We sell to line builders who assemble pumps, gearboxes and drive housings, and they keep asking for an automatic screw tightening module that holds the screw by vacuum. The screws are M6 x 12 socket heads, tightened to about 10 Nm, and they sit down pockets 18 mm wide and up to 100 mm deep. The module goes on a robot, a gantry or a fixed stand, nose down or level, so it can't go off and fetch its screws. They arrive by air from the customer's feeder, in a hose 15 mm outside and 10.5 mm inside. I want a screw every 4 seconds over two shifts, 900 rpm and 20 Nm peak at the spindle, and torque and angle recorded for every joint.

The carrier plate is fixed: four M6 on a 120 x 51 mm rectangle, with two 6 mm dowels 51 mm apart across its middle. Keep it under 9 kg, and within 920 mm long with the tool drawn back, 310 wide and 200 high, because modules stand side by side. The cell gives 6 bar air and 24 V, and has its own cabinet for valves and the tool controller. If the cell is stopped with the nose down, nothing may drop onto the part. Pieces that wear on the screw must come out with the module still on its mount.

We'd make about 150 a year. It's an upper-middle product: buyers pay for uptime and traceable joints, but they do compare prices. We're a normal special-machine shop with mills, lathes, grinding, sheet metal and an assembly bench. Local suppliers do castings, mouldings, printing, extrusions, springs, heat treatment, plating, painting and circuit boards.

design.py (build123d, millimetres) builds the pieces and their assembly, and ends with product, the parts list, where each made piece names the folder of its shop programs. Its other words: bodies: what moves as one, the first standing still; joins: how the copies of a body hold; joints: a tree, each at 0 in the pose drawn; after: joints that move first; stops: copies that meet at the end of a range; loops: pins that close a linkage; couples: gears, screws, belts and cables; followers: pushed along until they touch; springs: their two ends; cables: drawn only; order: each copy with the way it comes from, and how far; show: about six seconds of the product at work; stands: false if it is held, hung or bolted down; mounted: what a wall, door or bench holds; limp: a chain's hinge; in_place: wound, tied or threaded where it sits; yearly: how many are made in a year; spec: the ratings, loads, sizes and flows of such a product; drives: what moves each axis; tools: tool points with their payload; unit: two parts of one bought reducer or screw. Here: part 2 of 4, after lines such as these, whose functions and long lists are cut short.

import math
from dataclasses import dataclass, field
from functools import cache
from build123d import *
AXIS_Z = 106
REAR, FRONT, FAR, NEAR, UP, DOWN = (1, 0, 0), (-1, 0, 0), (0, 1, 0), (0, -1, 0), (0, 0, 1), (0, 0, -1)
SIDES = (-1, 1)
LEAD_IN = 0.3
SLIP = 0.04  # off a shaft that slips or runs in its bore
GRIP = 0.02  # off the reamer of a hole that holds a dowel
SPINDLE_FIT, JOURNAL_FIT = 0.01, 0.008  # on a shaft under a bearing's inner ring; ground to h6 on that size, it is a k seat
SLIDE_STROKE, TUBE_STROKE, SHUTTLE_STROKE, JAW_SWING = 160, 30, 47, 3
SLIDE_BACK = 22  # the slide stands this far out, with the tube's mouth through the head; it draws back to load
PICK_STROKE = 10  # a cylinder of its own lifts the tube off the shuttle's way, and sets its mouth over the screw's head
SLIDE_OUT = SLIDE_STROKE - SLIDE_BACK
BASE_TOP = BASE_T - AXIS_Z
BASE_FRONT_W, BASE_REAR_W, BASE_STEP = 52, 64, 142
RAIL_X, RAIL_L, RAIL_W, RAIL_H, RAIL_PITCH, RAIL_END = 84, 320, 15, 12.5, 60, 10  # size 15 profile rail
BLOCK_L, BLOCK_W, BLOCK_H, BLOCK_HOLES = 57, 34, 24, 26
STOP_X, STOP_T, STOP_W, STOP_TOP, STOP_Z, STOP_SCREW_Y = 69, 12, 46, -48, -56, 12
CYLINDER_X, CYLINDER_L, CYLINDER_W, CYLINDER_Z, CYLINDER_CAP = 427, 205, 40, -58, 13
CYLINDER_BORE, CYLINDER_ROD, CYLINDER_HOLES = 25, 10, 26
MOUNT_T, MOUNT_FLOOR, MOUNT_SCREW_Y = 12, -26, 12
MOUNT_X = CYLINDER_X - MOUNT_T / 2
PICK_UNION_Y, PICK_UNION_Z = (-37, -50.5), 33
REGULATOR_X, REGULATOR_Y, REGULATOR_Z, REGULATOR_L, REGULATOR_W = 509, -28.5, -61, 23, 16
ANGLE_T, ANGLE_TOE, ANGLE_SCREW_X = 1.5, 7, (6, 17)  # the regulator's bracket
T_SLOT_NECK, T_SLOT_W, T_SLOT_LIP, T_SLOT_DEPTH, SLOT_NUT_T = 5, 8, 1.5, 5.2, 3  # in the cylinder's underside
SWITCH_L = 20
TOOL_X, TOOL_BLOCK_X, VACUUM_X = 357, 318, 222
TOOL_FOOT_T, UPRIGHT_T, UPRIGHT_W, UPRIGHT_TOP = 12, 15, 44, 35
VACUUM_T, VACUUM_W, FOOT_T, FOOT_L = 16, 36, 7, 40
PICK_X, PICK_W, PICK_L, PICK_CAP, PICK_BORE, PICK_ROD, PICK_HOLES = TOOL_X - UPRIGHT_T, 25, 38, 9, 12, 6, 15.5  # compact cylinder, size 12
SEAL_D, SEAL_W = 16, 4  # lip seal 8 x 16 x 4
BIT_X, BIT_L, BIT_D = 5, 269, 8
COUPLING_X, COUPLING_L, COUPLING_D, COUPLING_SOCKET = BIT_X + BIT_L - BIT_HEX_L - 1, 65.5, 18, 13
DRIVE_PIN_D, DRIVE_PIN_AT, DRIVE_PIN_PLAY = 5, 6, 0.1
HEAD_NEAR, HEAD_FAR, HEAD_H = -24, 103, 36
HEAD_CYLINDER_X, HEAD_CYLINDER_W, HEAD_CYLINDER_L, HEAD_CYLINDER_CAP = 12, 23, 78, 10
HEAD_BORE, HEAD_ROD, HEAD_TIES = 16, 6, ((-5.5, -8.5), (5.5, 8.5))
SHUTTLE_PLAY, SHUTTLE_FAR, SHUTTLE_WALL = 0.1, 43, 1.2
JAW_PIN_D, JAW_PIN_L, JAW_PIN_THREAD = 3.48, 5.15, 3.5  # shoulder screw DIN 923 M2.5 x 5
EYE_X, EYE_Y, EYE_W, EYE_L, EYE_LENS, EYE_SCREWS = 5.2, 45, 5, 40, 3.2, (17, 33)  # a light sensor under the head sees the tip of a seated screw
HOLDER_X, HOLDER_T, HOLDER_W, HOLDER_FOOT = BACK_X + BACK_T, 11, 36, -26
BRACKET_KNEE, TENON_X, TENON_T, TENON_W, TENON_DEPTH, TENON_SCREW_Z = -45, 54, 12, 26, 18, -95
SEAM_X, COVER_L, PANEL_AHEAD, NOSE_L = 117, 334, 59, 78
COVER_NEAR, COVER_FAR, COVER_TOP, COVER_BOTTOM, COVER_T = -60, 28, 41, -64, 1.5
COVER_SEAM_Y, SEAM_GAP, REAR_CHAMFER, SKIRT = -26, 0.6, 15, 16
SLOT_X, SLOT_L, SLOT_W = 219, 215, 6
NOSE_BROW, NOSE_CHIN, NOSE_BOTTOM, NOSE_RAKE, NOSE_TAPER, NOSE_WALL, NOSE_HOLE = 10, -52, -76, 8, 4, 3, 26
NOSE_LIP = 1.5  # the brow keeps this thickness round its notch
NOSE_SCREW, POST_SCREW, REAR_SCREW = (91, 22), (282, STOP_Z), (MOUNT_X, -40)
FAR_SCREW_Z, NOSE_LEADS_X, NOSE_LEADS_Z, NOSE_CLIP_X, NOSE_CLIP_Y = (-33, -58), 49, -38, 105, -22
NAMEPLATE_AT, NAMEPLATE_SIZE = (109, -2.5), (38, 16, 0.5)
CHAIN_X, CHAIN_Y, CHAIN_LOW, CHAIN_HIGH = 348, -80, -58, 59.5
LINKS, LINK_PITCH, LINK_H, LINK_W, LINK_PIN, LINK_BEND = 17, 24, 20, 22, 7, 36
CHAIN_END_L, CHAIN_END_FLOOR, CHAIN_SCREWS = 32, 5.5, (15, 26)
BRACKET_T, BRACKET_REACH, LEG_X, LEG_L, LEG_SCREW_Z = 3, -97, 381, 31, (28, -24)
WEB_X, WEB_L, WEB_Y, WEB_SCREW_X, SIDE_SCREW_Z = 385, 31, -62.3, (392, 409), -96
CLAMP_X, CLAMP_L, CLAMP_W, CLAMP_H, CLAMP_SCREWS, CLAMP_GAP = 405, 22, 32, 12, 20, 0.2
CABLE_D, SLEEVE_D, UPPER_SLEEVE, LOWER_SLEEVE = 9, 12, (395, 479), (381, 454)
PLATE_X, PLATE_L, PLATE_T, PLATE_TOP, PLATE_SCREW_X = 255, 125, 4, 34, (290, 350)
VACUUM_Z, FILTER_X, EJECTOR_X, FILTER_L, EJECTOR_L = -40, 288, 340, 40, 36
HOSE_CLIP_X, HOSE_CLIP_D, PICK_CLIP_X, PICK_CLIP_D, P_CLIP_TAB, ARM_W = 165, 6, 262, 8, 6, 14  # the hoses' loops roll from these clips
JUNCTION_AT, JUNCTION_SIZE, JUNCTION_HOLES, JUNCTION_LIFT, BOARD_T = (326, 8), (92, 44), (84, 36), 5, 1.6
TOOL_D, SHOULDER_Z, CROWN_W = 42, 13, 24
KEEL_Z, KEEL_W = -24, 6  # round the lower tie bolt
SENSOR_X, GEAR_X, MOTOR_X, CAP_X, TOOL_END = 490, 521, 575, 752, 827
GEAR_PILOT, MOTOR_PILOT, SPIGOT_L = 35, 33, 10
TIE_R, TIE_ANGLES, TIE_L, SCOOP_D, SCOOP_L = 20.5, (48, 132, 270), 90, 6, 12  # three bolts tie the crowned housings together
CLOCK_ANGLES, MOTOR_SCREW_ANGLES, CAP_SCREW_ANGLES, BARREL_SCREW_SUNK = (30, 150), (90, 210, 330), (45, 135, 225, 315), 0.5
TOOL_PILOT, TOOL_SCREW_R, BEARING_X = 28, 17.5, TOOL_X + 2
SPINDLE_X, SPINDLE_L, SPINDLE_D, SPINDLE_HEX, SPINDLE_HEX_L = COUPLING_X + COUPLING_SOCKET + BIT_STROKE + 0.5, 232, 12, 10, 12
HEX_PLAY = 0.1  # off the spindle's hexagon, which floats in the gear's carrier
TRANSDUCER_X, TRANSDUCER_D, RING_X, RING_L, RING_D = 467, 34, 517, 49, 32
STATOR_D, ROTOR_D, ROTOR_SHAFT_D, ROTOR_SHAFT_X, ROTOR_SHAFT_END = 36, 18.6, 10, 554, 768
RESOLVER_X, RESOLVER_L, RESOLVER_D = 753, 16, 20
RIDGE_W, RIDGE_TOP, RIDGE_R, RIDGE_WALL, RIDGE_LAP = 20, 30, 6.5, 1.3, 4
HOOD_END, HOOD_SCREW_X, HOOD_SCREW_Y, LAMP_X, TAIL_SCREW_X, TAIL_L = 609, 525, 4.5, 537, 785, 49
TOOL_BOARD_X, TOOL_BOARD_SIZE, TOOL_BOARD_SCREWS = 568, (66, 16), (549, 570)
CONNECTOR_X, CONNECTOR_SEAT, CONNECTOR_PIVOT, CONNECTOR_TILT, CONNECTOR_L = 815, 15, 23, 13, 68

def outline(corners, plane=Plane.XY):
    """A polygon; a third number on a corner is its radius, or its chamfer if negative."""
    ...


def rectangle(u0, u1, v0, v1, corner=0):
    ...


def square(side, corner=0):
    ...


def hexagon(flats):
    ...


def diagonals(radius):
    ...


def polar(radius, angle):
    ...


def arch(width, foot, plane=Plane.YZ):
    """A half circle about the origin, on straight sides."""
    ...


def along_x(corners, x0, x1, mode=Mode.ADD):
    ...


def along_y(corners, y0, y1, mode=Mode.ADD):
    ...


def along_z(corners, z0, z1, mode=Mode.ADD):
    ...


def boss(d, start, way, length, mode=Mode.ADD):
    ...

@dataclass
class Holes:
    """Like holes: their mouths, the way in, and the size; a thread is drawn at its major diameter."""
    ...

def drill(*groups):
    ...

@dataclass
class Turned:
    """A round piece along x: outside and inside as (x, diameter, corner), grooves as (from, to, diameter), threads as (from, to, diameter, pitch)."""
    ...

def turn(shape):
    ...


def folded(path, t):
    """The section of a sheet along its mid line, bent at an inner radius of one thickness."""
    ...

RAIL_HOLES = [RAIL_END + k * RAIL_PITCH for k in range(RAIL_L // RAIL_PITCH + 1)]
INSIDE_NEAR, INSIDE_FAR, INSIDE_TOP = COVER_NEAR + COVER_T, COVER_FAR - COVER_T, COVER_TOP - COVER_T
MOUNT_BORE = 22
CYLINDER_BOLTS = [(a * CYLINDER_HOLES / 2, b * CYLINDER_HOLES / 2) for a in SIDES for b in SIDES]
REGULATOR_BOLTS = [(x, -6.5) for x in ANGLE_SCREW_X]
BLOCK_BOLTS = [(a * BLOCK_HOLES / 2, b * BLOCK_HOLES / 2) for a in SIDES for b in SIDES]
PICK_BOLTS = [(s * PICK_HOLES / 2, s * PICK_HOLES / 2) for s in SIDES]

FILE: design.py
# ---------------------------------------------------------------- cover; its pieces are measured from the seam behind the nose
NOSE_SLOPE = (COVER_TOP - NOSE_BROW) / NOSE_L
PANEL_TOP, PANEL_BOTTOM = COVER_TOP - 2 * COVER_T, COVER_BOTTOM + 1.5
NEAR_PATH = [(COVER_SEAM_Y - SEAM_GAP, COVER_TOP - COVER_T / 2), (COVER_NEAR + COVER_T / 2, COVER_TOP - COVER_T / 2), (COVER_NEAR + COVER_T / 2, COVER_BOTTOM + 0.3),
             (COVER_NEAR + COVER_T / 2 + SKIRT, COVER_BOTTOM + 0.3 - SKIRT)]  # the skirt closes the bay from below
FAR_PATH = [(COVER_SEAM_Y, COVER_TOP - COVER_T / 2), (COVER_FAR - COVER_T / 2, COVER_TOP - COVER_T / 2), (COVER_FAR - COVER_T / 2, BASE_TOP + 0.5)]
NEAR_SCREWS = [(x - SEAM_X, z) for x, z in ((STOP_X, STOP_Z), NOSE_SCREW, POST_SCREW, REAR_SCREW)]
FAR_SCREWS = NEAR_SCREWS[:2] + [(MOUNT_X - SEAM_X, z) for z in FAR_SCREW_Z]
NEAR_HOLES = Holes("cover screws", [(x, COVER_NEAR, z) for x, z in NEAR_SCREWS], FAR, 4.5, COVER_T)
FAR_HOLES = Holes("cover screws", [(x, COVER_FAR, z) for x, z in FAR_SCREWS], NEAR, 4.5, COVER_T)
KEY_HOLE = Holes("key hole", [(COUPLING_X + COUPLING_SOCKET / 2 - SLIDE_OUT - SEAM_X, COVER_FAR, 0)], NEAR, 8, COVER_T)  # to the bit's set screw, with the slide out


def panel_front(gap=0.0):
    """The front end of a side panel, from its top to its bottom."""
    x = -PANEL_AHEAD - gap
    return [(SEAM_GAP, PANEL_TOP + gap), (x, PANEL_TOP + gap - NOSE_SLOPE * PANEL_AHEAD), (x, NOSE_CHIN - gap), (x + 5, PANEL_BOTTOM - gap), (SEAM_GAP, PANEL_BOTTOM - gap)]


def make_near_cover():
    rear = COVER_L - REAR_CHAMFER
    with BuildPart() as cover:
        along_x(folded(NEAR_PATH, COVER_T), -PANEL_AHEAD, COVER_L)
        along_y(panel_front() + [(SEAM_GAP, -AXIS_Z), (rear, -AXIS_Z), (rear, PANEL_BOTTOM), (COVER_L, PANEL_BOTTOM + REAR_CHAMFER), (COVER_L, AXIS_Z), (SEAM_GAP, AXIS_Z)], COVER_NEAR, 0, Mode.INTERSECT)
        drill(NEAR_HOLES)
    return cover.part


def make_far_cover():
    with BuildPart() as cover:
        along_x(folded(FAR_PATH, COVER_T), -PANEL_AHEAD, COVER_L)
        along_y(panel_front()[:3] + [(REAR_CHAMFER - PANEL_AHEAD, FAR_PATH[-1][1]), (COVER_L - REAR_CHAMFER, FAR_PATH[-1][1]), (COVER_L, PANEL_BOTTOM), (COVER_L, AXIS_Z), (SEAM_GAP, AXIS_Z)],
                COVER_NEAR, COVER_FAR, Mode.INTERSECT)
        along_z(rectangle(SLOT_X - SEAM_X, SLOT_X - SEAM_X + SLOT_L, COVER_SEAM_Y - SLOT_W, COVER_SEAM_Y + SLOT_W, 1), 0, COVER_TOP, Mode.SUBTRACT)
        drill(FAR_HOLES, KEY_HOLE)
    return cover.part


def nose_body(wall, side):
    """The nose's facets, moved in by wall, and at the flanks by side."""
    near, far, front, end, drop = COVER_NEAR + side, COVER_FAR - side, wall - NOSE_L, wall and 1, wall * 1.1
    bottom = NOSE_BOTTOM - end
    with BuildPart() as body:
        along_y([(front, NOSE_BROW - drop + NOSE_SLOPE * wall), (end, COVER_TOP - drop), (end, bottom), (front + NOSE_RAKE, bottom), (front, NOSE_CHIN)], near, far)
        if not wall:
            chamfer([e for e in body.edges() if abs(e.center().Z - (NOSE_BROW + COVER_TOP) / 2) < 0.1], 2.2)
        along_z([(front, near + NOSE_TAPER), (-PANEL_AHEAD, near), (end, near), (end, far), (-PANEL_AHEAD, far), (front, far - NOSE_TAPER)], bottom, COVER_TOP, Mode.INTERSECT)
        along_x([(near, COVER_BOTTOM), (near + COVER_BOTTOM - bottom, bottom), (far, bottom), (far, COVER_TOP), (near, COVER_TOP)], front, end, Mode.INTERSECT)
    return body.part


BAY_LEADS_Y = INSIDE_NEAR + NOSE_WALL + 2


def lead_clip(root, middle):
    """A clip that stands off a wall and takes three leads in a row from below."""
    low, high = NOSE_LEADS_Z - 7, NOSE_LEADS_Z + 7
    half = [(1.1, low), (1.1, low + 1.5), (1.7, low + 2.5), (1.7, high - 2.5)]
    return [(root, low), *[(middle - u, z) for u, z in half], *[(middle + u, z) for u, z in half[::-1]], (middle + 3.3, low), (middle + 3.3, high, 2), (root, high)]


def make_nose():
    shell, room = nose_body(0, 0), nose_body(NOSE_WALL, NOSE_WALL + COVER_T)
    (lower_x, lower_z), (upper_x, upper_z) = NEAR_SCREWS[:2]
    with BuildPart() as nose:
        add(shell)
        add(room, mode=Mode.SUBTRACT)
        along_y(panel_front(SEAM_GAP), COVER_NEAR, INSIDE_NEAR, Mode.SUBTRACT)
        along_y(panel_front(SEAM_GAP)[:3] + [(REAR_CHAMFER - PANEL_AHEAD - SEAM_GAP, BASE_TOP), (SEAM_GAP, BASE_TOP)], INSIDE_FAR, COVER_FAR, Mode.SUBTRACT)
        along_y([(-6, INSIDE_TOP - 4), (6, INSIDE_TOP - 2.5), (6, INSIDE_TOP - 0.2), (-2, INSIDE_TOP - 0.2)], INSIDE_NEAR + 2.5, INSIDE_FAR - 2.5)  # lip under the roofs
        for y, way, reach in ((INSIDE_NEAR, FAR, -INSIDE_NEAR - STOP_W / 2), (INSIDE_FAR, NEAR, INSIDE_FAR - STOP_W / 2)):  # bosses
            boss(11, (lower_x, y, lower_z), way, reach)
            boss(10, (upper_x, y, upper_z), way, 9)
            drill(Holes("stop block screw", [(lower_x, y, lower_z)], way, 4.5, reach), Holes("insert", [(upper_x, y, upper_z)], way, 5, 9))
        extrude(arch(NOSE_HOLE, BRACKET_KNEE, Plane((-NOSE_L, 0, -NOSE_LIP), x_dir=FAR, z_dir=REAR)), 20, mode=Mode.SUBTRACT)  # open below, so that the nose lifts off over the tube
        with BuildSketch():  # the notch in the brow
            with Locations((-NOSE_L - NOSE_BROW / NOSE_SLOPE, 0)):
                Ellipse(NOSE_HOLE / 2 / NOSE_SLOPE, NOSE_HOLE / 2)
        extrude(amount=COVER_TOP, mode=Mode.SUBTRACT)
        along_x(rectangle(-HOLDER_W / 2 - 0.5, HOLDER_W / 2 + 0.5, BASE_TOP, BRACKET_KNEE - 1), -NOSE_L, 20 - NOSE_L, Mode.SUBTRACT)
        boss(12, (NOSE_LEADS_X - SEAM_X, COVER_FAR, NOSE_LEADS_Z), NEAR, 8, Mode.SUBTRACT)  # for the head's sensor leads
        along_y(lead_clip(1 - NOSE_L, NOSE_LEADS_X - SEAM_X), NOSE_CLIP_Y - 2, NOSE_CLIP_Y + 2)  # clips keep these leads off the vacuum hose
        along_x(lead_clip(INSIDE_NEAR + 1, BAY_LEADS_Y), NOSE_CLIP_X - SEAM_X - 2, NOSE_CLIP_X - SEAM_X + 2)
    return nose.part


def make_nameplate():
    length, height, t = NAMEPLATE_SIZE
    with BuildPart() as plate:
        along_z(rectangle(-length / 2, length / 2, -height / 2, height / 2, 1), 0, t)
    return plate.part


# ---------------------------------------------------------------- chain brackets and clamps, measured from the chain's end pivots
UPPER_Z, LOWER_Z = CHAIN_HIGH - LINK_H / 2, CHAIN_LOW + LINK_H / 2
LEG_Y, SHELF_Y = -(UPRIGHT_W + BRACKET_T) / 2, CHAIN_Y + LINK_W / 2 + 1.5
UPPER_PATH = [(LEG_Y, LEG_SCREW_Z[1] - 7), (LEG_Y, UPPER_Z - BRACKET_T / 2), (BRACKET_REACH, UPPER_Z - BRACKET_T / 2)]
SIDE_Y = -(BASE_REAR_W + BRACKET_T) / 2
LOWER_PATH = [(BRACKET_REACH, LOWER_Z + BRACKET_T / 2), (WEB_Y, LOWER_Z + BRACKET_T / 2), (WEB_Y, BASE_TOP - 1), (SIDE_Y, BASE_TOP - 1), (SIDE_Y, SIDE_SCREW_Z - 7)]
SHELF_BOLTS = [(x, CHAIN_Y) for x in CHAIN_SCREWS] + [(CLAMP_X - CHAIN_X, CHAIN_Y + s * CLAMP_SCREWS / 2) for s in SIDES]
UPPER_HOLES = {
    "shelf": Holes("chain and clamp screws", [(x, y, UPPER_Z - BRACKET_T) for x, y in SHELF_BOLTS], UP, 4.5, BRACKET_T),
    "leg": Holes("carriage screws", [(TOOL_X - UPRIGHT_T / 2 - CHAIN_X, LEG_Y - BRACKET_T / 2, z) for z in LEG_SCREW_Z], FAR, 4.5, BRACKET_T),
}
LOWER_HOLES = {
    "shelf": Holes("chain and clamp screws", [(x, y, LOWER_Z + BRACKET_T) for x, y in SHELF_BOLTS], DOWN, 4.5, BRACKET_T, through=True, countersink=9),
    "foot": Holes("base screws", [(x - CHAIN_X, SIDE_Y - BRACKET_T / 2, SIDE_SCREW_Z) for x in WEB_SCREW_X], FAR, 4.5, BRACKET_T, through=True),
}


def shelf(edge, reach, rear):
    """The outline at a chain end, out to edge, and at its clamp, out to reach."""
    clamp = CLAMP_X - CHAIN_X
    return [(7, SHELF_Y, 1.5), (7, edge, 1.5), (clamp - 16, edge, 4), (clamp - 10, reach, 3), (rear, reach, 3)]


def make_upper_chain_bracket():
    front, rear, foot = LEG_X - CHAIN_X, LEG_X + LEG_L - CHAIN_X, TOOL_X - UPRIGHT_T - CHAIN_X
    neck, shoulder = SLOT_X + SLOT_L - SLIDE_BACK - 2 - CHAIN_X, COVER_TOP + 2  # the leg is necked where it runs in the slot
    with BuildPart() as bracket:
        along_x(folded(UPPER_PATH, BRACKET_T), foot, rear)
        along_z(shelf(CHAIN_Y - 7, BRACKET_REACH + 2, rear) + [(rear, 0), (foot, 0), (foot, COVER_SEAM_Y - 1), (front, COVER_SEAM_Y - 1), (front, SHELF_Y, 12)], -AXIS_Z, AXIS_Z, Mode.INTERSECT)
        along_y([(foot, UPPER_PATH[0][1], 3), (foot + UPRIGHT_T, UPPER_PATH[0][1], 3), (neck, UPRIGHT_TOP - 20, 5), (neck, shoulder, 1), (rear, shoulder), (rear, AXIS_Z), (0, AXIS_Z),
                 (0, UPPER_Z - 2 * BRACKET_T), (front, UPPER_Z - 2 * BRACKET_T), (front, UPRIGHT_TOP, 2), (foot, UPRIGHT_TOP, 3)], BRACKET_REACH, 0, Mode.INTERSECT)
        along_z(rectangle(0, front, COVER_SEAM_Y - 1, 0), COVER_TOP, AXIS_Z, Mode.SUBTRACT)
        drill(*UPPER_HOLES.values())
    return bracket.part


def make_lower_chain_bracket():
    front, rear = WEB_X - CHAIN_X, WEB_X + WEB_L - CHAIN_X
    with BuildPart() as bracket:
        along_x(folded(LOWER_PATH, BRACKET_T), 0, rear)
        along_z(shelf(CHAIN_Y - LINK_W / 2, BRACKET_REACH + 1, rear) + [(rear, 0), (front, 0), (front, SHELF_Y - 3, 1.4), (front - BRACKET_T, SHELF_Y - 3, 1.4), (front - BRACKET_T, SHELF_Y)], -AXIS_Z, AXIS_Z, Mode.INTERSECT)
        drill(*LOWER_HOLES.values())
    return bracket.part


CLAMP_POCKET, CLAMP_RIBS = 6, 4


def make_clamp_half():
    with BuildPart() as half:
        along_z(rectangle(-CLAMP_L / 2, CLAMP_L / 2, -CLAMP_W / 2, CLAMP_W / 2, 6), CLAMP_GAP / 2, CLAMP_H)
        boss(SLEEVE_D - 0.4, (-CLAMP_L, 0, 0), REAR, 2 * CLAMP_L, Mode.SUBTRACT)
        drill(Holes("screws", [(0, s * CLAMP_SCREWS / 2, CLAMP_H) for s in SIDES], DOWN, 4.5, CLAMP_H))
        with BuildSketch(Plane.XY.offset(CLAMP_H)):
            with GridLocations(0, CLAMP_SCREWS, 1, 2):
                RegularPolygon(3.7, 6, major_radius=False)
        extrude(amount=-CLAMP_POCKET, mode=Mode.SUBTRACT)
        with BuildSketch(Plane.XY.offset(CLAMP_H)):
            with GridLocations(14.5, 7.5, 2, 3):
                RectangleRounded(3.5, 5.5, 1)
            RectangleRounded(7, 8, 1)
        extrude(amount=-CLAMP_RIBS, mode=Mode.SUBTRACT)
        along_y(rectangle(-4, 4, CLAMP_H - 3, CLAMP_H - 1.5), -CLAMP_W / 2, -CLAMP_SCREWS / 2, Mode.SUBTRACT)
        along_x([(CLAMP_W / 2, CLAMP_H - 2), (CLAMP_W / 2, CLAMP_H), (CLAMP_W / 2 - 2, CLAMP_H)], -CLAMP_L, CLAMP_L, Mode.SUBTRACT)  # clears the lower bracket's bend
    return half.part


# ---------------------------------------------------------------- service bay
P_CLIP_AT = [(HOSE_CLIP_X, VACUUM_Z), (PICK_CLIP_X, PICK_UNION_Z)]
P_CLIP_BOLTS = [(x, z - d / 2 - P_CLIP_TAB) for (x, z), d in zip(P_CLIP_AT, (HOSE_CLIP_D, PICK_CLIP_D))]
ARM_END, ARM_Z = HOSE_CLIP_X - PLATE_X - ARM_W / 2, P_CLIP_BOLTS[0][1]
PLATE_OUTLINE = rectangle(0, PLATE_L, SIDE_SCREW_Z - 7, PLATE_TOP, 4) + [(0, ARM_Z + ARM_W / 2, 6), (ARM_END, ARM_Z + ARM_W / 2, 4), (ARM_END, ARM_Z - ARM_W / 2, 4), (0, ARM_Z - ARM_W / 2, 6)]
JUNCTION_BOLTS = [(a * JUNCTION_HOLES[0] / 2, b * JUNCTION_HOLES[1] / 2) for a in SIDES for b in SIDES]
FILTER_BOLTS = [(FILTER_L / 2, s * 13) for s in SIDES]
EJECTOR_BOLTS = [(EJECTOR_L / 2 + s * 12, 9) for s in SIDES]
PLATE_HOLES = {
    "base": Holes("base screws", [(x - PLATE_X, 0, SIDE_SCREW_Z) for x in PLATE_SCREW_X], FAR, 4.5, PLATE_T, through=True),
    "post": Holes("cover post", [(POST_SCREW[0] - PLATE_X, 0, POST_SCREW[1])], FAR, 4, PLATE_T, "tap", True),
    "clips": Holes("hose clips", [(x - PLATE_X, 0, z) for x, z in P_CLIP_BOLTS], FAR, 3, PLATE_T, "tap", True),
    "units": Holes("board, filter and ejector", [(x0 + x - PLATE_X, 0, z0 + z) for (x0, z0), bolts in ((JUNCTION_AT, JUNCTION_BOLTS), ((FILTER_X, VACUUM_Z), FILTER_BOLTS), ((EJECTOR_X, VACUUM_Z), EJECTOR_BOLTS))
                                                 for x, z in bolts], FAR, 3, PLATE_T, "tap", True),
}


def make_service_plate():
    with BuildPart() as plate:
        along_y(PLATE_OUTLINE, 0, PLATE_T)
        along_y(rectangle(25, PLATE_L - 15, -84, -62, 6), 0, PLATE_T, Mode.SUBTRACT)
        drill(*PLATE_HOLES.values())
    return plate.part


def make_board(size, bolts, d):
    with BuildPart() as board:
        along_z(rectangle(-size[0] / 2, size[0] / 2, -size[1] / 2, size[1] / 2), 0, BOARD_T)
        drill(Holes("screws", [(x, y, 0) for x, y in bolts], UP, d, BOARD_T))
    return board.part


def make_junction_board():
    return make_board(JUNCTION_SIZE, JUNCTION_BOLTS, 3.2)


# ---------------------------------------------------------------- nutrunner
TOOL_R, BLANK_D = TOOL_D / 2, 50


def crowned(plane=Plane.YZ):
    """The section of the front housings: shouldered above, round below, with a keel."""
    half = [(KEEL_W / 2, KEEL_Z, 3), (TOOL_R, -TOOL_R / 2, TOOL_R), (TOOL_R, SHOULDER_Z, 3), (CROWN_W / 2, TOOL_R, 3)]
    return outline(half + [(-y, z, corner) for y, z, corner in half[::-1]], plane)


def spigot(d):
    return [(-SPIGOT_L, d - SLIP, -LEAD_IN), (0, d - SLIP)]


def ties(x, way, depth):
    return Holes("tie bolts", [(x, *polar(TIE_R, a)) for a in TIE_ANGLES], way, 3.4, depth, through=True)


def clocking(joint, x, way):
    """The dowel is pressed into a rear face, and slips into the next housing."""
    return Holes("clocking dowel", [(x, *polar(TIE_R, CLOCK_ANGLES[joint]))], way, 3 - GRIP * (way == FRONT), 4.5, "ream")


def radial(x, angles, d, *sizes, **more):
    """Holes toward the axis from a round face of that diameter."""
    return [Holes("barrel screw", [(x, *polar(d / 2, a))], (0, *polar(-1, a)), *sizes, through=True, **more) for a in angles]


FRONT_L, SENSOR_L, GEAR_L, MOTOR_L, CAP_L = SENSOR_X - TOOL_X, GEAR_X - SENSOR_X, MOTOR_X - GEAR_X, CAP_X - MOTOR_X, TOOL_END - CAP_X
BEARING_END, FLANGE_SEAT = BEARING_X - TOOL_X + 12, TRANSDUCER_X - TOOL_X
FRONT_HOUSING = Turned([(-6, TOOL_PILOT - SLIP, -0.5), (0, TOOL_PILOT - SLIP), (0, BLANK_D), (FRONT_L, BLANK_D)],
                       [(-6, 24, -0.5), (BEARING_END, 24), (BEARING_END, 21), (20, 21), (20, 32), (FLANGE_SEAT, 32), (FLANGE_SEAT, TRANSDUCER_D), (FRONT_L, TRANSDUCER_D, -LEAD_IN)], recesses=[(0.7, 2, 25.2)])
FRONT_HOLES = {
    "screws": Holes("carriage screws", [(0, y, z) for y, z in diagonals(TOOL_SCREW_R)], REAR, 4, 11.5, "tap"),
    "dowel": Holes("dowel", [(0, 0, TOOL_SCREW_R)], REAR, 4 - GRIP, 6.5, "ream"),
    "ties": Holes("tie bolts", ties(FRONT_L, FRONT, 0).at, FRONT, 3, TIE_L - GEAR_L - SENSOR_L + 2, "tap"),
    "clocking": clocking(0, FRONT_L, FRONT),
    **{f"transducer {s}": Holes("transducer screw", [(FLANGE_SEAT + 5, s * TOOL_R, 0)], (0, -s, 0), 4.5, 5, through=True, countersink=9) for s in SIDES},
}
SENSOR_HOUSING = Turned(spigot(TRANSDUCER_D) + [(0, BLANK_D), (SENSOR_L, BLANK_D)], [(-SPIGOT_L, 30), (SENSOR_L - SPIGOT_L - 1, 30), (SENSOR_L - SPIGOT_L - 1, GEAR_PILOT), (SENSOR_L, GEAR_PILOT, -LEAD_IN)])
GAUGE_LEAD_X = SENSOR_X + 14
SENSOR_HOLES = {
    "lead": Holes("gauge lead", [(GAUGE_LEAD_X - SENSOR_X, 0, TOOL_R)], DOWN, 7, 7.5, through=True),
    "ties": ties(SENSOR_L, FRONT, SENSOR_L), "front clocking": clocking(0, 0, REAR), "rear clocking": clocking(1, SENSOR_L, FRONT),
}
RING_PLAY = 0.3  # the ring floats, so that all its reaction passes through the transducer
RING_END, MOTOR_FRONT, MOTOR_REAR = RING_X + RING_L + RING_PLAY - GEAR_X, MOTOR_X + SPIGOT_L, CAP_X - SPIGOT_L
GEAR_HOUSING = Turned(spigot(GEAR_PILOT) + [(0, BLANK_D), (GEAR_L, BLANK_D), (GEAR_L, MOTOR_PILOT - SLIP), (GEAR_L + SPIGOT_L, MOTOR_PILOT - SLIP, -0.5)],
                      [(-SPIGOT_L, RING_D, -0.5), (RING_END, RING_D), (RING_END, 20), (GEAR_L + 3, 20), (GEAR_L + 3, 22), (GEAR_L + SPIGOT_L, 22, -LEAD_IN)])
GEAR_HOLES = {
    "hood": Holes("hood screws", [(HOOD_SCREW_X - GEAR_X, s * HOOD_SCREW_Y, TOOL_R) for s in SIDES], DOWN, 2.5, 6.2, "tap", True),
    "front": Holes("board screw", [(TOOL_BOARD_SCREWS[0] - GEAR_X, 0, TOOL_R)], DOWN, 2.5, 5.2, "tap", True),
    "rear": Holes("board screw", [(TOOL_BOARD_SCREWS[1] - GEAR_X, 0, TOOL_R)], DOWN, 2.5, 6, "tap"),
    "front ties": ties(0, REAR, GEAR_L / 2), "rear ties": ties(GEAR_L, FRONT, GEAR_L / 2), "clocking": clocking(1, 0, REAR),
}
GEAR_THREADS = radial(GEAR_L + SPIGOT_L / 2, MOTOR_SCREW_ANGLES, MOTOR_PILOT, 3, 6.7, "tap")
STATOR_X, STATOR_L, WINDING_L = MOTOR_FRONT + 4, 141, 8
STATOR_SHOULDER = STATOR_X + WINDING_L - MOTOR_X
MOTOR_HOUSING = Turned([(0, TOOL_D, -0.3), (MOTOR_L, TOOL_D, -0.3)],
                       [(0, MOTOR_PILOT, -LEAD_IN), (SCOOP_L + 1, MOTOR_PILOT), (SCOOP_L + 1, STATOR_D - 2), (STATOR_SHOULDER, STATOR_D - 2), (STATOR_SHOULDER, STATOR_D), (MOTOR_L, STATOR_D, -0.5)])
MOTOR_SCREW_HOLES, CAP_SCREW_HOLES = (radial(x, angles, TOOL_D, 3.4, 4.7, countersink=6.72 + 2 * BARREL_SCREW_SUNK)
                                      for x, angles in ((SPIGOT_L / 2, MOTOR_SCREW_ANGLES), (MOTOR_L - SPIGOT_L / 2, CAP_SCREW_ANGLES)))
RESOLVER_END, WIRE_WELL, WIRE_WAY_Z, CAP_STEP = RESOLVER_X + RESOLVER_L - CAP_X, 23, 14.4, 50
EARTH_Z, LUG_T, LUG_L = -9.2, 0.6, 10
REAR_CAP = Turned(spigot(STATOR_D) + [(0, TOOL_D), (CAP_L, TOOL_D, 8)], [(-SPIGOT_L, 22, -LEAD_IN), (-2, 22), (-2, RESOLVER_D), (RESOLVER_END, RESOLVER_D), (RESOLVER_END, 18), (CAP_L - 3, 18), (CAP_L - 3, 0), (CAP_L, 0)])
CAP_HOLES = {
    "well": Holes("wire well", [(WIRE_WELL, 0, TOOL_R)], DOWN, 11, 15, through=True),
    "lug": Holes("earth lug's seat", [(WIRE_WELL, 0, EARTH_Z + 1.2)], DOWN, 8, 1.2, "flat"),
    "earth": Holes("earth screw", [(WIRE_WELL, 0, EARTH_Z)], DOWN, 3, 6.5, "tap"),
    "phases": Holes("motor leads", [(-SPIGOT_L, 0, WIRE_WAY_Z)], REAR, 5, SPIGOT_L + WIRE_WELL, through=True, countersink=5.8),  # the cap goes on straight over the sleeved leads
    "tail": Holes("tail cover screw", [(TAIL_SCREW_X - CAP_X, 0, TOOL_R)], DOWN, 2.5, 6.5, "tap"),
    "connector": Holes("connector", [(CONNECTOR_X - CAP_X, 0, CONNECTOR_SEAT)], DOWN, 16, 11, "tap", True, pitch=1),
}
CAP_THREADS = radial(-SPIGOT_L / 2, CAP_SCREW_ANGLES, STATOR_D, 3, 7.2, "tap")


def make_front_housing():
    with BuildPart() as housing:
        turn(FRONT_HOUSING)
        extrude(crowned(Plane.YZ.offset(-SPIGOT_L)), FRONT_L + SPIGOT_L, mode=Mode.INTERSECT)
        drill(*FRONT_HOLES.values())
    return housing.part


def make_sensor_housing():
    with BuildPart() as housing:
        turn(SENSOR_HOUSING)
        extrude(crowned(Plane.YZ.offset(-SPIGOT_L)), SENSOR_HOUSING.length, mode=Mode.INTERSECT)
        drill(*SENSOR_HOLES.values())
    return housing.part


def make_gear_housing():
    with BuildPart() as housing:
        turn(GEAR_HOUSING)
        extrude(crowned(Plane.YZ.offset(-SPIGOT_L)), GEAR_HOUSING.length, mode=Mode.INTERSECT)
        drill(*GEAR_HOLES.values(), *GEAR_THREADS)
    return housing.part


def make_motor_housing():
    with BuildPart() as housing:
        turn(MOTOR_HOUSING)
        for angle in TIE_ANGLES:
            boss(SCOOP_D, (0, *polar(TIE_R, angle)), REAR, SCOOP_L, Mode.SUBTRACT)
        drill(*MOTOR_SCREW_HOLES, *CAP_SCREW_HOLES)
    return housing.part


def make_rear_cap():
    with BuildPart() as cap:
        turn(REAR_CAP)
        along_y(rectangle(CAP_STEP, CAP_L, CONNECTOR_SEAT, TOOL_D), -TOOL_R, TOOL_R, Mode.SUBTRACT)
        drill(*CAP_HOLES.values(), *CAP_THREADS)
    return cap.part


CLIP_T, CLIP_GROOVE = 1.1, 9  # DIN 6799 9

SPINDLE_SEAT_D, JOURNAL_D = SPINDLE_D + SPINDLE_FIT, 8 + JOURNAL_FIT  # for bearings 6901 and 608
SPINDLE_NOSE, SPINDLE_CLIP = BEARING_X - SPINDLE_X, BEARING_X - SPINDLE_X + 12
SPINDLE = Turned([(0, SPINDLE_D - SLIP, -0.6), (SPINDLE_NOSE, SPINDLE_D - SLIP), (SPINDLE_NOSE, SPINDLE_SEAT_D), (SPINDLE_L, SPINDLE_SEAT_D, -0.6)], grooves=[(SPINDLE_CLIP, SPINDLE_CLIP + CLIP_T + 0.05, CLIP_GROOVE)])
SPINDLE_HOLES = {"pin": Holes("drive pin", [(DRIVE_PIN_AT, 0, SPINDLE_D / 2)], DOWN, DRIVE_PIN_D - GRIP, SPINDLE_D, through=True)}
JOURNALS = (MOTOR_FRONT - ROTOR_SHAFT_X, MOTOR_REAR - ROTOR_SHAFT_X)
SHAFT_L, SUN_D, SUN_FLAT, SUN_L = ROTOR_SHAFT_END - ROTOR_SHAFT_X, 7, 2.8, 12
ROTOR_SHAFT = Turned([(0, SUN_D - SLIP, -0.4), (JOURNALS[0] - 9, SUN_D - SLIP), (JOURNALS[0] - 9, JOURNAL_D, -0.3), (JOURNALS[0], JOURNAL_D), (JOURNALS[0], ROTOR_SHAFT_D), (JOURNALS[1], ROTOR_SHAFT_D),
                      (JOURNALS[1], JOURNAL_D), (JOURNALS[1] + 12, JOURNAL_D, -0.3), (JOURNALS[1] + 12, 6 - SLIP), (SHAFT_L, 6 - SLIP, -0.4)])


def make_output_spindle():
    with BuildPart() as spindle:
        turn(SPINDLE)
        with BuildSketch(Plane.YZ.offset(SPINDLE_L)):
            Circle(SPINDLE_D)
            add(outline(hexagon(SPINDLE_HEX - HEX_PLAY)), mode=Mode.SUBTRACT)
        extrude(amount=-SPINDLE_HEX_L, mode=Mode.SUBTRACT)
        drill(*SPINDLE_HOLES.values())
    return spindle.part


def make_rotor_shaft():
    with BuildPart() as shaft:
        turn(ROTOR_SHAFT)
        along_x(rectangle(-SUN_D, SUN_D, SUN_FLAT - SLIP / 2, SUN_D), 0, SUN_L + 1, Mode.SUBTRACT)
    return shaft.part


def ridge(grow):
    """The section of the cable ridge, grown all round."""
    half, top, r = RIDGE_W / 2 + grow, RIDGE_TOP + grow, RIDGE_R + grow
    return [(-half, 0), (half, 0), (half, top, r), (-half, top, r)]


RIDGE_X, RIDGE_L = HOOD_END - RIDGE_LAP, CAP_X - HOOD_END + 2 * RIDGE_LAP
HOOD_ROOM, HOOD_SKIN, HOOD_RAMP = 0.2, 0.2 + RIDGE_WALL, 25
HOOD_HOLES = Holes("hood screws", [(HOOD_SCREW_X - SENSOR_X, s * HOOD_SCREW_Y, RIDGE_TOP + HOOD_SKIN) for s in SIDES], DOWN, 2.8, 12, counterbore=(5, 3))  # the screws end clear of the floating gear ring
TAIL_HOLES = Holes("tail screw", [(TAIL_SCREW_X - CAP_X, 0, RIDGE_TOP + HOOD_SKIN)], DOWN, 2.8, 14, counterbore=(5, 7.5))


def lamp(grow):
    return rectangle(-4 - grow, 4 + grow, -2.5 - grow, 2.5 + grow, 1 + grow)


def make_ridge():
    with BuildPart() as cover:
        along_x(ridge(0), 0, RIDGE_L)
        along_x(ridge(-RIDGE_WALL), 0, RIDGE_L, Mode.SUBTRACT)
        boss(TOOL_D, (0, 0, 0), REAR, RIDGE_L, Mode.SUBTRACT)
    return cover.part


def ridge_shell(length, ramp, room):
    """A hood over the ridge: ramp is the side view that it is cut to, room that of its hollow."""
    with BuildPart() as hollow:
        along_x(ridge(HOOD_ROOM), 0, length)
        along_y(room, -RIDGE_W, RIDGE_W, Mode.INTERSECT)
    with BuildPart() as shell:
        along_x(ridge(HOOD_SKIN), 0, length)
        along_y(ramp, -RIDGE_W, RIDGE_W, Mode.INTERSECT)
        add(hollow.part, mode=Mode.SUBTRACT)
    return shell.part


def make_hood():
    length, top = HOOD_END - SENSOR_X, RIDGE_TOP + HOOD_SKIN
    shell = ridge_shell(length, [(0, 0), (length, 0), (length, top + 1), (HOOD_RAMP + 3, top + 1), (0, TOOL_R + 2.5)], [(2, 0), (length, 0), (length, top), (HOOD_RAMP + 4, top), (2, TOOL_R + 1.6)])
    with BuildPart() as hood:
        add(shell)
        along_x(ridge(HOOD_SKIN), HOOD_SCREW_X - SENSOR_X - 4, HOOD_SCREW_X - SENSOR_X + 4)
        along_x(rectangle(-1.5, 1.5, 0, TOOL_R + 5.5, 1), HOOD_SCREW_X - SENSOR_X - 4, HOOD_SCREW_X - SENSOR_X + 4, Mode.SUBTRACT)  # for the gauge lead
        extrude(crowned(), MOTOR_X - SENSOR_X + 0.3, mode=Mode.SUBTRACT)
        boss(TOOL_D, (0, 0, 0), REAR, length, Mode.SUBTRACT)
        drill(HOOD_HOLES)
        along_z([(x + LAMP_X - SENSOR_X, y, r) for x, y, r in lamp(0.25)], RIDGE_TOP - 1, top, Mode.SUBTRACT)
    return hood.part


def make_tail_cover():
    top = RIDGE_TOP + HOOD_SKIN
    shell = ridge_shell(TAIL_L, [(0, 0), (TAIL_L, 0), (TAIL_L, TOOL_R + 2.5), (14, top + 1), (0, top + 1)], [(0, 0), (TAIL_L - 2, 0), (TAIL_L - 2, TOOL_R + 1.4), (12, top), (0, top)])
    with BuildPart() as cover:
        add(shell)
        boss(7.6, (TAIL_SCREW_X - CAP_X, 0, TOOL_R - 1), UP, 6.3)
        boss(TOOL_D, (0, 0, 0), REAR, TAIL_L, Mode.SUBTRACT)
        drill(TAIL_HOLES)
    return cover.part


TOOL_BOARD_BOLTS = [(x - TOOL_BOARD_X, 0) for x in TOOL_BOARD_SCREWS]


def make_tool_board():
    return make_board(TOOL_BOARD_SIZE, TOOL_BOARD_BOLTS, 2.7)


# ---------------------------------------------------------------- standard parts
KEY = {2: 1.5, 2.5: 2, 3: 2.5, 4: 3, 5: 4}
CAP_HEAD, BUTTON_HEAD = {2: 3.8, 2.5: 4.5, 3: 5.5, 4: 7, 5: 8.5}, {2.5: (4.7, 1.4), 3: (5.7, 1.65), 4: (7.6, 2.2)}


@cache
def make_screw(name):
    standard, size = name.split(" M")
    d, length = map(float, size.split("x"))
    r, key = d / 2, KEY[d] if standard == "ISO4762" else KEY[d] * 0.8
    if standard == "ISO4762":
        head, top = [(r, 0), (CAP_HEAD[d] / 2, 0), (CAP_HEAD[d] / 2, d, -0.08 * d), (0, d)], d
    elif standard == "ISO7380":
        wide, top = BUTTON_HEAD[d]
        head = [(r, 0), (wide / 2, 0), (wide / 2, 0.45 * top, 0.6 * top), (0.22 * wide, top), (0, top)]
    elif standard == "ISO10642":
        head, top = [(r, -0.62 * d), (1.12 * d, 0), (0, 0)], 0
    else:
        head, top, key = [(r, 0), (0, 0)], 0, d / 2
    with BuildPart() as screw:
        revolve(outline([(0, -length), (r, -length, -0.12 * d), *head], Plane.XZ), Axis.Z)
        along_z(hexagon(key), top - 0.4 * d, top, Mode.SUBTRACT)
    return screw.part


def make_shoulder_screw():
    top = JAW_PIN_L + 1.5
    with BuildPart() as screw:
        turn(Turned([(-JAW_PIN_THREAD, 2.5, -0.3), (0, 2.5), (0, JAW_PIN_D), (JAW_PIN_L, JAW_PIN_D), (JAW_PIN_L, 5.5), (top, 5.5, -0.3)]))
        along_x(rectangle(-3, 3, -0.3, 0.3), top - 0.75, top, Mode.SUBTRACT)
    return screw.part


def make_ring_lug():
    with BuildPart() as lug:
        add(make_ring(3.2, 6, LUG_T))
        along_x(rectangle(-1, 1, 0, 2.3), 2.8, 3.7)
        boss(3, (3.3, 0, 2.3), REAR, LUG_L - 3.3)
    return lug.part


def make_ring(bore, outside, height):
    with BuildPart() as ring:
        boss(outside, (0, 0, 0), UP, height)
        boss(bore, (0, 0, 0), UP, height, Mode.SUBTRACT)
    return ring.part


def make_insert(d, length):
    with BuildPart() as insert:
        boss(d + 1, (0, 0, 0), DOWN, length)
        boss(d, (0, 0, 0), DOWN, length, Mode.SUBTRACT)
    return insert.part


def make_nut(d, flats, height):
    with BuildPart() as nut:
        along_z(hexagon(flats), 0, height)
        boss(d, (0, 0, 0), UP, height, Mode.SUBTRACT)
    return nut.part


def make_dowel(d, length):
    with BuildPart() as dowel:
        revolve(outline([(0, 0), (d / 2, 0, -d / 10), (d / 2, length, -d / 10), (0, length)], Plane.XZ), Axis.Z)
    return dowel.part


def make_e_clip(groove, outside, t):
    with BuildPart() as clip:
        add(make_ring(groove, outside, t))
        along_z(rectangle(0, outside, -0.4 * groove, 0.4 * groove), 0, t, Mode.SUBTRACT)
    return clip.part


def raceway(radius, width, play=0.0):
    """The track of a bearing's balls in its inner ring."""
    return [(radius + play, width / 2 - 1.5), (radius + play - 0.7, width / 2 - 0.8), (radius + play - 0.7, width / 2 + 0.8), (radius + play, width / 2 + 1.5)]


def make_inner_ring(bore, outside, width):
    with BuildPart() as ring:
        revolve(outline([(bore / 2, 0), (outside / 2, 0), *raceway(outside / 2, width), (outside / 2, width), (bore / 2, width)], Plane.XZ), Axis.Z)
    return ring.part


def make_outer_ring(inner, outside, width):  # with its balls and seals
    with BuildPart() as ring:
        revolve(outline([(inner / 2 + 0.1, 0.3), (outside / 2 - 2, 0.3), (outside / 2 - 2, 0), (outside / 2, 0), (outside / 2, width), (outside / 2 - 2, width), (outside / 2 - 2, width - 0.3),
                         (inner / 2 + 0.1, width - 0.3), *raceway(inner / 2, width, 0.1)[::-1]], Plane.XZ), Axis.Z)
    return ring.part


def make_retaining_ring():  # DIN 472 24 x 1.2, with its lugs
    with BuildPart() as ring:
        add(make_ring(20.5, 25.2, 1.2))
        along_z(rectangle(0, 25.2, -4, 4), 0, 1.2, Mode.SUBTRACT)
        for s in SIDES:
            boss(4.2, (*polar(10.3, s * 27), 0), UP, 1.2)
            boss(2, (*polar(10.3, s * 27), 0), UP, 1.2, Mode.SUBTRACT)
    return ring.part


def make_lip_seal():  # its lip points away from the vacuum
    with BuildPart() as seal:
        turn(Turned([(0, SEAL_D), (SEAL_W, SEAL_D)], [(0, BIT_D + 1), (SEAL_W - 1.5, BIT_D - 0.4), (SEAL_W - 0.5, BIT_D - 0.4), (SEAL_W - 0.5, BIT_D + 1.6), (1.5, BIT_D + 2.6), (1.5, SEAL_D - 2.4), (SEAL_W, SEAL_D - 2.4)]))
    return seal.part


def make_p_clip(d):
    with BuildPart() as clip:
        boss(d + 2, (-4, -d / 2 - 1, 0), REAR, 8)
        along_x(rectangle(-2, 0, -d / 2 - P_CLIP_TAB - 4, 0), -4, 4)
        boss(d, (-4, -d / 2 - 1, 0), REAR, 8, Mode.SUBTRACT)
        boss(3.4, (0, 0, -d / 2 - P_CLIP_TAB), NEAR, 2, Mode.SUBTRACT)
    return clip.part


def make_spacer(d, flats, length, stud):
    with BuildPart() as spacer:
        along_z(hexagon(flats), 0, length)
        boss(d, (0, 0, 0), DOWN, stud)
        boss(d, (0, 0, length), DOWN, min(length - 1, 9), Mode.SUBTRACT)
    return spacer.part


# ---------------------------------------------------------------- bought units
def rail_section(play):
    w, h = RAIL_W / 2 + play, RAIL_H + play
    half = [(w, 0), (w, 4), (w - 1.8, 5.8), (w - 1.8, 7.7), (w, 9.5), (w, h, -1)]
    return half + [(-y, *rest) for y, *rest in half[::-1]]


RAIL_SCREWS = Holes("rail screws", [(x, 0, RAIL_H) for x in RAIL_HOLES], DOWN, 4.5, RAIL_H, counterbore=(7.5, 5.3))
BLOCK_THREADS = Holes("carriage screws", [(x, y, BLOCK_H) for x, y in BLOCK_BOLTS], DOWN, 4, 6, "tap")


def make_rail():
    with BuildPart() as rail:
        along_x(rail_section(0), 0, RAIL_L)
        drill(RAIL_SCREWS)
    return rail.part


def make_guide_block():
    with BuildPart() as block:
        along_x(rectangle(-BLOCK_W / 2, BLOCK_W / 2, 4.5, BLOCK_H, -0.5), -FOOT_L / 2, FOOT_L / 2)
        along_x(rectangle(0.5 - BLOCK_W / 2, BLOCK_W / 2 - 0.5, 4.5, BLOCK_H - 1, -2), -BLOCK_L / 2, BLOCK_L / 2)
        along_x(rail_section(0.03), -BLOCK_L, BLOCK_L, Mode.SUBTRACT)
        drill(BLOCK_THREADS)
    return block.part


def switch_slot(face, way, play=0.0):
    """The T-slot for a magnetic switch in a barrel's face, as (across, out)."""
    half = [(1.5 - play, face - way * 2 * play), (1.5 - play, face - way * (1 + play)), (2.2 - play, face - way * (1 + play)), (2.2 - play, face - way * (3.2 - play))]
    return half + [(-u, v) for u, v in half[::-1]]


G_EIGHTH = dict(d=9.73, depth=6.5, kind="tap", through=True, pitch=0.907)
CYLINDER_THREADS = {
    "mount": Holes("mount screws", [(0, y, z) for y, z in CYLINDER_BOLTS], REAR, 5, 12, "tap"),
    "ports": Holes("G1/8 ports", [(x, -CYLINDER_W / 2, 0) for x in (CYLINDER_CAP / 2, CYLINDER_L - CYLINDER_CAP / 2)], FAR, **G_EIGHTH),
}
PISTON_L = CYLINDER_L - 2 * CYLINDER_CAP - SLIDE_STROKE


def make_slide_cylinder():
    half = CYLINDER_W / 2
    with BuildPart() as body:
        along_x(square(CYLINDER_W - 0.8, 3), 0, CYLINDER_L)
        for x0, x1 in ((0, CYLINDER_CAP - 0.4), (CYLINDER_CAP, CYLINDER_L - CYLINDER_CAP), (CYLINDER_L - CYLINDER_CAP + 0.4, CYLINDER_L)):
            along_x(square(CYLINDER_W, 3), x0, x1)
        boss(MOUNT_BORE - SLIP, (0, 0, 0), FRONT, 2)
        along_x(rectangle(-2.5, 2.5, half - 4, half), 0, CYLINDER_L, Mode.SUBTRACT)
        along_x([(v, u) for u, v in switch_slot(half, 1)], 0, CYLINDER_L, Mode.SUBTRACT)
        along_x(rectangle(-T_SLOT_NECK / 2, T_SLOT_NECK / 2, -half, T_SLOT_LIP - half), 0, CYLINDER_L, Mode.SUBTRACT)
        along_x(rectangle(-T_SLOT_W / 2, T_SLOT_W / 2, T_SLOT_LIP - half, T_SLOT_DEPTH - half), 0, CYLINDER_L, Mode.SUBTRACT)
        for x, *_ in CYLINDER_THREADS["ports"].at:  # the cushions' screws
            boss(6, (x, 11, half), UP, 3)
            along_z(rectangle(x - 3, x + 3, 10.6, 11.4), half + 2, half + 3, Mode.SUBTRACT)
        boss(CYLINDER_BORE, (CYLINDER_CAP, 0, 0), REAR, CYLINDER_L - 2 * CYLINDER_CAP, Mode.SUBTRACT)
        boss(CYLINDER_ROD, (-2, 0, 0), REAR, CYLINDER_CAP + 2, Mode.SUBTRACT)
        drill(*CYLINDER_THREADS.values())
        for (x, *_), way in zip(CYLINDER_THREADS["ports"].at, (REAR, FRONT)):  # air ways
            boss(4, (x, -half, 0), FAR, 13, Mode.SUBTRACT)
            boss(3.5, (x, -9.5, 0), way, CYLINDER_CAP / 2, Mode.SUBTRACT)
    return body.part


def make_slide_rod():
    with BuildPart() as rod:
        boss(CYLINDER_BORE - 0.1, (CYLINDER_CAP + SLIDE_STROKE, 0, 0), REAR, PISTON_L)
        boss(CYLINDER_ROD - 0.06, (-7, 0, 0), REAR, 7 + CYLINDER_CAP + SLIDE_STROKE)
        boss(8, (-7, 0, 0), FRONT, 16)
    return rod.part


JOINT_L = CYLINDER_X - 11 - SLIDE_BACK - TOOL_X


def make_floating_joint():
    with BuildPart() as joint:
        boss(8, (0, 0, 0), FRONT, 9)
        along_x(hexagon(13), 0, 5)
        boss(19, (5, 0, 0), REAR, 16)
        along_x(hexagon(13), 21, JOINT_L)
        boss(8, (JOINT_L, 0, 0), FRONT, 14, Mode.SUBTRACT)
    return joint.part


HEAD_PORTS = Holes("M5 ports", [(0, y, HEAD_CYLINDER_W / 2) for y in (HEAD_CYLINDER_CAP / 2, HEAD_CYLINDER_L - HEAD_CYLINDER_CAP / 2)], DOWN, 5, 4.5, "tap", True)
HEAD_TIE_HOLES = Holes("tie screws", [(x, HEAD_CYLINDER_L, z) for x, z in HEAD_TIES], NEAR, 3.2, HEAD_CYLINDER_L, counterbore=(5.8, 3.5))
HEAD_PISTON = (HEAD_CYLINDER_CAP + 50, 8)


def make_head_cylinder():
    half = HEAD_CYLINDER_W / 2
    with BuildPart() as body:
        along_y(square(HEAD_CYLINDER_W - 0.8, 3.5), 0, HEAD_CYLINDER_L)
        for y0, y1 in ((0, HEAD_CYLINDER_CAP - 0.4), (HEAD_CYLINDER_CAP, HEAD_CYLINDER_L - HEAD_CYLINDER_CAP), (HEAD_CYLINDER_L - HEAD_CYLINDER_CAP + 0.4, HEAD_CYLINDER_L)):
            along_y(square(HEAD_CYLINDER_W, 3.5), y0, y1)
        boss(10 - SLIP, (0, 0, 0), NEAR, 1.5)
        for s in SIDES:
            along_y([(v, u) for u, v in switch_slot(s * half, s)], 0, HEAD_CYLINDER_L, Mode.SUBTRACT)
        boss(HEAD_BORE, (0, HEAD_CYLINDER_CAP, 0), FAR, HEAD_CYLINDER_L - 2 * HEAD_CYLINDER_CAP, Mode.SUBTRACT)
        boss(HEAD_ROD, (0, -1.5, 0), FAR, HEAD_CYLINDER_CAP + 1.5, Mode.SUBTRACT)
        drill(HEAD_PORTS, HEAD_TIE_HOLES)
        for (_, y, _), way in zip(HEAD_PORTS.at, (FAR, NEAR)):  # air ways
            boss(3, (0, y, half), DOWN, 7.5, Mode.SUBTRACT)
            boss(2.2, (0, y, 5.5), way, HEAD_CYLINDER_CAP / 2, Mode.SUBTRACT)
    return body.part


HEAD_ROD_THREAD = 11
HEAD_ROD_END = SHUTTLE_STROKE + SHUTTLE_FAR + 4 - HEAD_FAR  # thread and nut set the jaws in line with the inlet


def make_head_rod():
    with BuildPart() as rod:
        boss(HEAD_BORE - 0.1, (0, HEAD_PISTON[0], 0), FAR, HEAD_PISTON[1])
        boss(HEAD_ROD - 0.06, (0, HEAD_ROD_END, 0), FAR, HEAD_PISTON[0] - HEAD_ROD_END)
        boss(5, (0, HEAD_ROD_END, 0), NEAR, HEAD_ROD_THREAD)
    return rod.part


PICK_PORTS = Holes("M5 ports", [(x, -PICK_W / 2, 0) for x in (5 - PICK_L, -5)], FAR, 5, 4.5, "tap", True)
PICK_TIE_HOLES = Holes("tie screws", [(-PICK_L, y, z) for y, z in PICK_BOLTS], REAR, 3.4, PICK_L, counterbore=(6.5, 3.5))
PICK_ROD_END, PICK_THREAD, WASHER_T = -PICK_L - PICK_STROKE - 3.5, 12, 1.2  # thread and nut set the mouth's floor 0.3 beyond the screw's head


def make_pick_cylinder():
    with BuildPart() as body:
        along_x(square(PICK_W, 3), -PICK_L, 0)
        along_x(switch_slot(PICK_W / 2, 1), -PICK_L, 0, Mode.SUBTRACT)
        boss(PICK_BORE, (-PICK_CAP, 0, 0), FRONT, PICK_L - 2 * PICK_CAP, Mode.SUBTRACT)
        boss(PICK_ROD, (-PICK_L, 0, 0), REAR, PICK_CAP, Mode.SUBTRACT)
        drill(PICK_PORTS, PICK_TIE_HOLES)
        for (x, *_), way in zip(PICK_PORTS.at, (REAR, FRONT)):
            boss(3, (x, -PICK_W / 2, 0), FAR, 8.7, Mode.SUBTRACT)
            boss(1.6, (x, -4.8, 0), way, PICK_CAP - 5, Mode.SUBTRACT)
    return body.part


def make_pick_rod():
    with BuildPart() as rod:
        boss(PICK_BORE - 0.1, (PICK_CAP - PICK_L, 0, 0), REAR, PICK_L - 2 * PICK_CAP - PICK_STROKE)
        boss(PICK_ROD - 0.06, (PICK_ROD_END, 0, 0), REAR, PICK_CAP - PICK_L - PICK_ROD_END)
        boss(5, (PICK_ROD_END, 0, 0), FRONT, PICK_THREAD)
    return rod.part


SWITCH_THREAD = Holes("set screw", [(SWITCH_L / 2, 0, 0)], NEAR, 2, 3.2, "tap", True)


def make_switch():  # its set screw jams it in the slot
    with BuildPart() as switch:
        along_x([(v, u) for u, v in switch_slot(0, 1, 0.01)], 0, SWITCH_L)
        drill(SWITCH_THREAD)
    return switch.part


def make_elbow(thread, stud, body, hose):
    """A push-in elbow: its thread points down, its mouth along x."""
    with BuildPart() as elbow:
        boss(thread, (0, 0, 0), DOWN, stud)
        boss(body, (0, 0, 0), UP, body + 2.5)
        boss(body - 1, (0, 0, body / 2 + 2.2), REAR, body + 3)
        boss(body + 0.4, (body + 3, 0, body / 2 + 2.2), REAR, 2)
        boss(hose, (body + 5, 0, body / 2 + 2.2), FRONT, body + 5, Mode.SUBTRACT)
        boss(thread / 2, (0, 0, -stud), UP, stud + body / 2 + 2.2, Mode.SUBTRACT)
        along_z(hexagon(3), body + 1.3, body + 2.5, Mode.SUBTRACT)
    return elbow.part


def make_check_valve():  # it shuts the rod side unless its pilot has air, and throttles the way out
    elbow = make_elbow(G_EIGHTH["d"], 5, 12, 6)
    with BuildPart() as valve:
        add(elbow)
        boss(12, (0, 0, 13), UP, 13)
        boss(8, (0, 0, 26), UP, 5)
        boss(8, (0, 0, 20), REAR, 14)
        boss(4, (14, 0, 20), FRONT, 11, Mode.SUBTRACT)
    return valve.part


EXHAUST = Turned([(-16, 10, -1), (-12, 10), (-12, 9), (-11, 9), (-11, 10), (1, 10), (1, 13.5), (4, 13.5), (4, 11), (5, 11), (5, 13), (13, 13), (13, 12), (14.5, 12), (14.5, 14), (36, 14), (43, 5)])


def make_exhaust_valve():  # air comes in at its front and leaves by its throttle and silencer
    with BuildPart() as valve:
        turn(EXHAUST)
        boss(G_EIGHTH["d"], (0, 9, 0), FAR, 5)
        boss(11, (0, 9, 0), NEAR, 3)
        boss(8, (0, 0, 0), FAR, 9)
        boss(4, (0, 14, 0), NEAR, 14, Mode.SUBTRACT)
        boss(4.4, (-16, 0, 0), REAR, EXHAUST.length, Mode.SUBTRACT)
        boss(6, (-16, 0, 0), REAR, 12, Mode.SUBTRACT)
    return valve.part


REGULATOR_SCREWS = Holes("screws", [(x, -REGULATOR_W, z) for x, z in REGULATOR_BOLTS], FAR, 3.4, REGULATOR_W, counterbore=(6, 2))
KNOB_AT, THROTTLE_AT = (13, -9, 29), (32, -8, 13)
KNOB_THREADS = Holes("adjusters", [KNOB_AT, THROTTLE_AT], DOWN, 6, 5.5, "tap", pitch=0.5)
SLOT_NUT_THREADS = Holes("bracket screws", [(x, 0, 0) for x in ANGLE_SCREW_X], UP, 3, SLOT_NUT_T, "tap", True)


def make_regulator():
    with BuildPart() as body:
        along_z(rectangle(0, REGULATOR_L, -REGULATOR_W, 0, 1.5), -10, 10)
        boss(12, KNOB_AT, DOWN, 20)
        along_z(rectangle(22, 32, -12, -4), 7, 12)
        along_z([(x + THROTTLE_AT[0], y + THROTTLE_AT[1]) for x, y in hexagon(13)], 6, THROTTLE_AT[2])
        boss(6, (17, -REGULATOR_W, 3), NEAR, 8)
        drill(REGULATOR_SCREWS, KNOB_THREADS)
        boss(6, (0, -REGULATOR_W / 2, 0), REAR, REGULATOR_L, Mode.SUBTRACT)
        for x, way in ((0, REAR), (REGULATOR_L, FRONT)):
            boss(8, (x, -REGULATOR_W / 2, 0), way, 4, Mode.SUBTRACT)
    return body.part


def make_slot_nut():
    with BuildPart() as nut:
        along_z(rectangle(0, REGULATOR_L, 0.2 - T_SLOT_W / 2, T_SLOT_W / 2 - 0.2, 1), 0, SLOT_NUT_T)
        drill(SLOT_NUT_THREADS)
    return nut.part


def make_knob(d, height):
    with BuildPart() as knob:
        revolve(outline([(0, -4), (3, -4), (3, 0), (d / 2, 0), (d / 2, 2), (d / 2 - 0.6, 2), (d / 2 - 0.6, 3), (d / 2, 3), (d / 2, height, 1.5), (0, height)], Plane.XZ), Axis.Z)
    return knob.part


def make_collet():
    with BuildPart() as collet:
        turn(Turned([(-2.5, 11, -0.4), (0, 11), (0, 8), (4, 8)], [(-2.5, 6), (4, 6)]))
    return collet.part


def make_stop_screw():
    with BuildPart() as stop:
        boss(9.5, (0, 0, 0), DOWN, 3)
        along_z(hexagon(10), -8, -3)
        boss(8, (0, 0, -8), DOWN, 40)
    return stop.part


def make_panel_part(thread, length, flats, nose, bore):
    """A fitting that screws into a wall from +z."""
    with BuildPart() as fitting:
        boss(thread, (0, 0, 0), DOWN, length)
        along_z(hexagon(flats), 0, 4)
        boss(min(thread, 12), (0, 0, 4), UP, nose)
        boss(bore, (0, 0, -length), UP, length + 4 + nose, Mode.SUBTRACT)
    return fitting.part


def make_grommet():
    with BuildPart() as grommet:
        revolve(outline([(4, -1.5), (7, -1.5), (7, 0), (6, 0), (6, MOUNT_T), (7, MOUNT_T), (7, MOUNT_T + 1.5), (4, MOUNT_T + 1.5)], Plane.XZ), Axis.Z)
    return grommet.part


def make_lead_grommet():
    with BuildPart() as grommet:
        revolve(outline([(2.5, -6), (3.6, -6, -0.4), (3.6, 0), (4.5, 0), (4.5, 0.8), (2.5, 0.8)], Plane.XZ), Axis.Z)
    return grommet.part


EYE_HOLES = Holes("screws", [(0, y, -EYE_W) for y in EYE_SCREWS], UP, 2.2, EYE_W)


def make_sensor():  # its lens looks up
    with BuildPart() as sensor:
        along_y(rectangle(-EYE_W / 2, EYE_W / 2, -EYE_W, 0, -0.3), 0, EYE_L)
        boss(3, (0, EYE_LENS, 0), DOWN, 0.3, Mode.SUBTRACT)
        drill(EYE_HOLES)
    return sensor.part


LINE_Y = -9.5
FILTER_SCREWS = Holes("screws", [(x, -3, z) for x, z in FILTER_BOLTS], FAR, 3.4, 3)
EJECTOR_SCREWS = Holes("screws", [(x, -3, z) for x, z in EJECTOR_BOLTS], FAR, 3.4, 3)
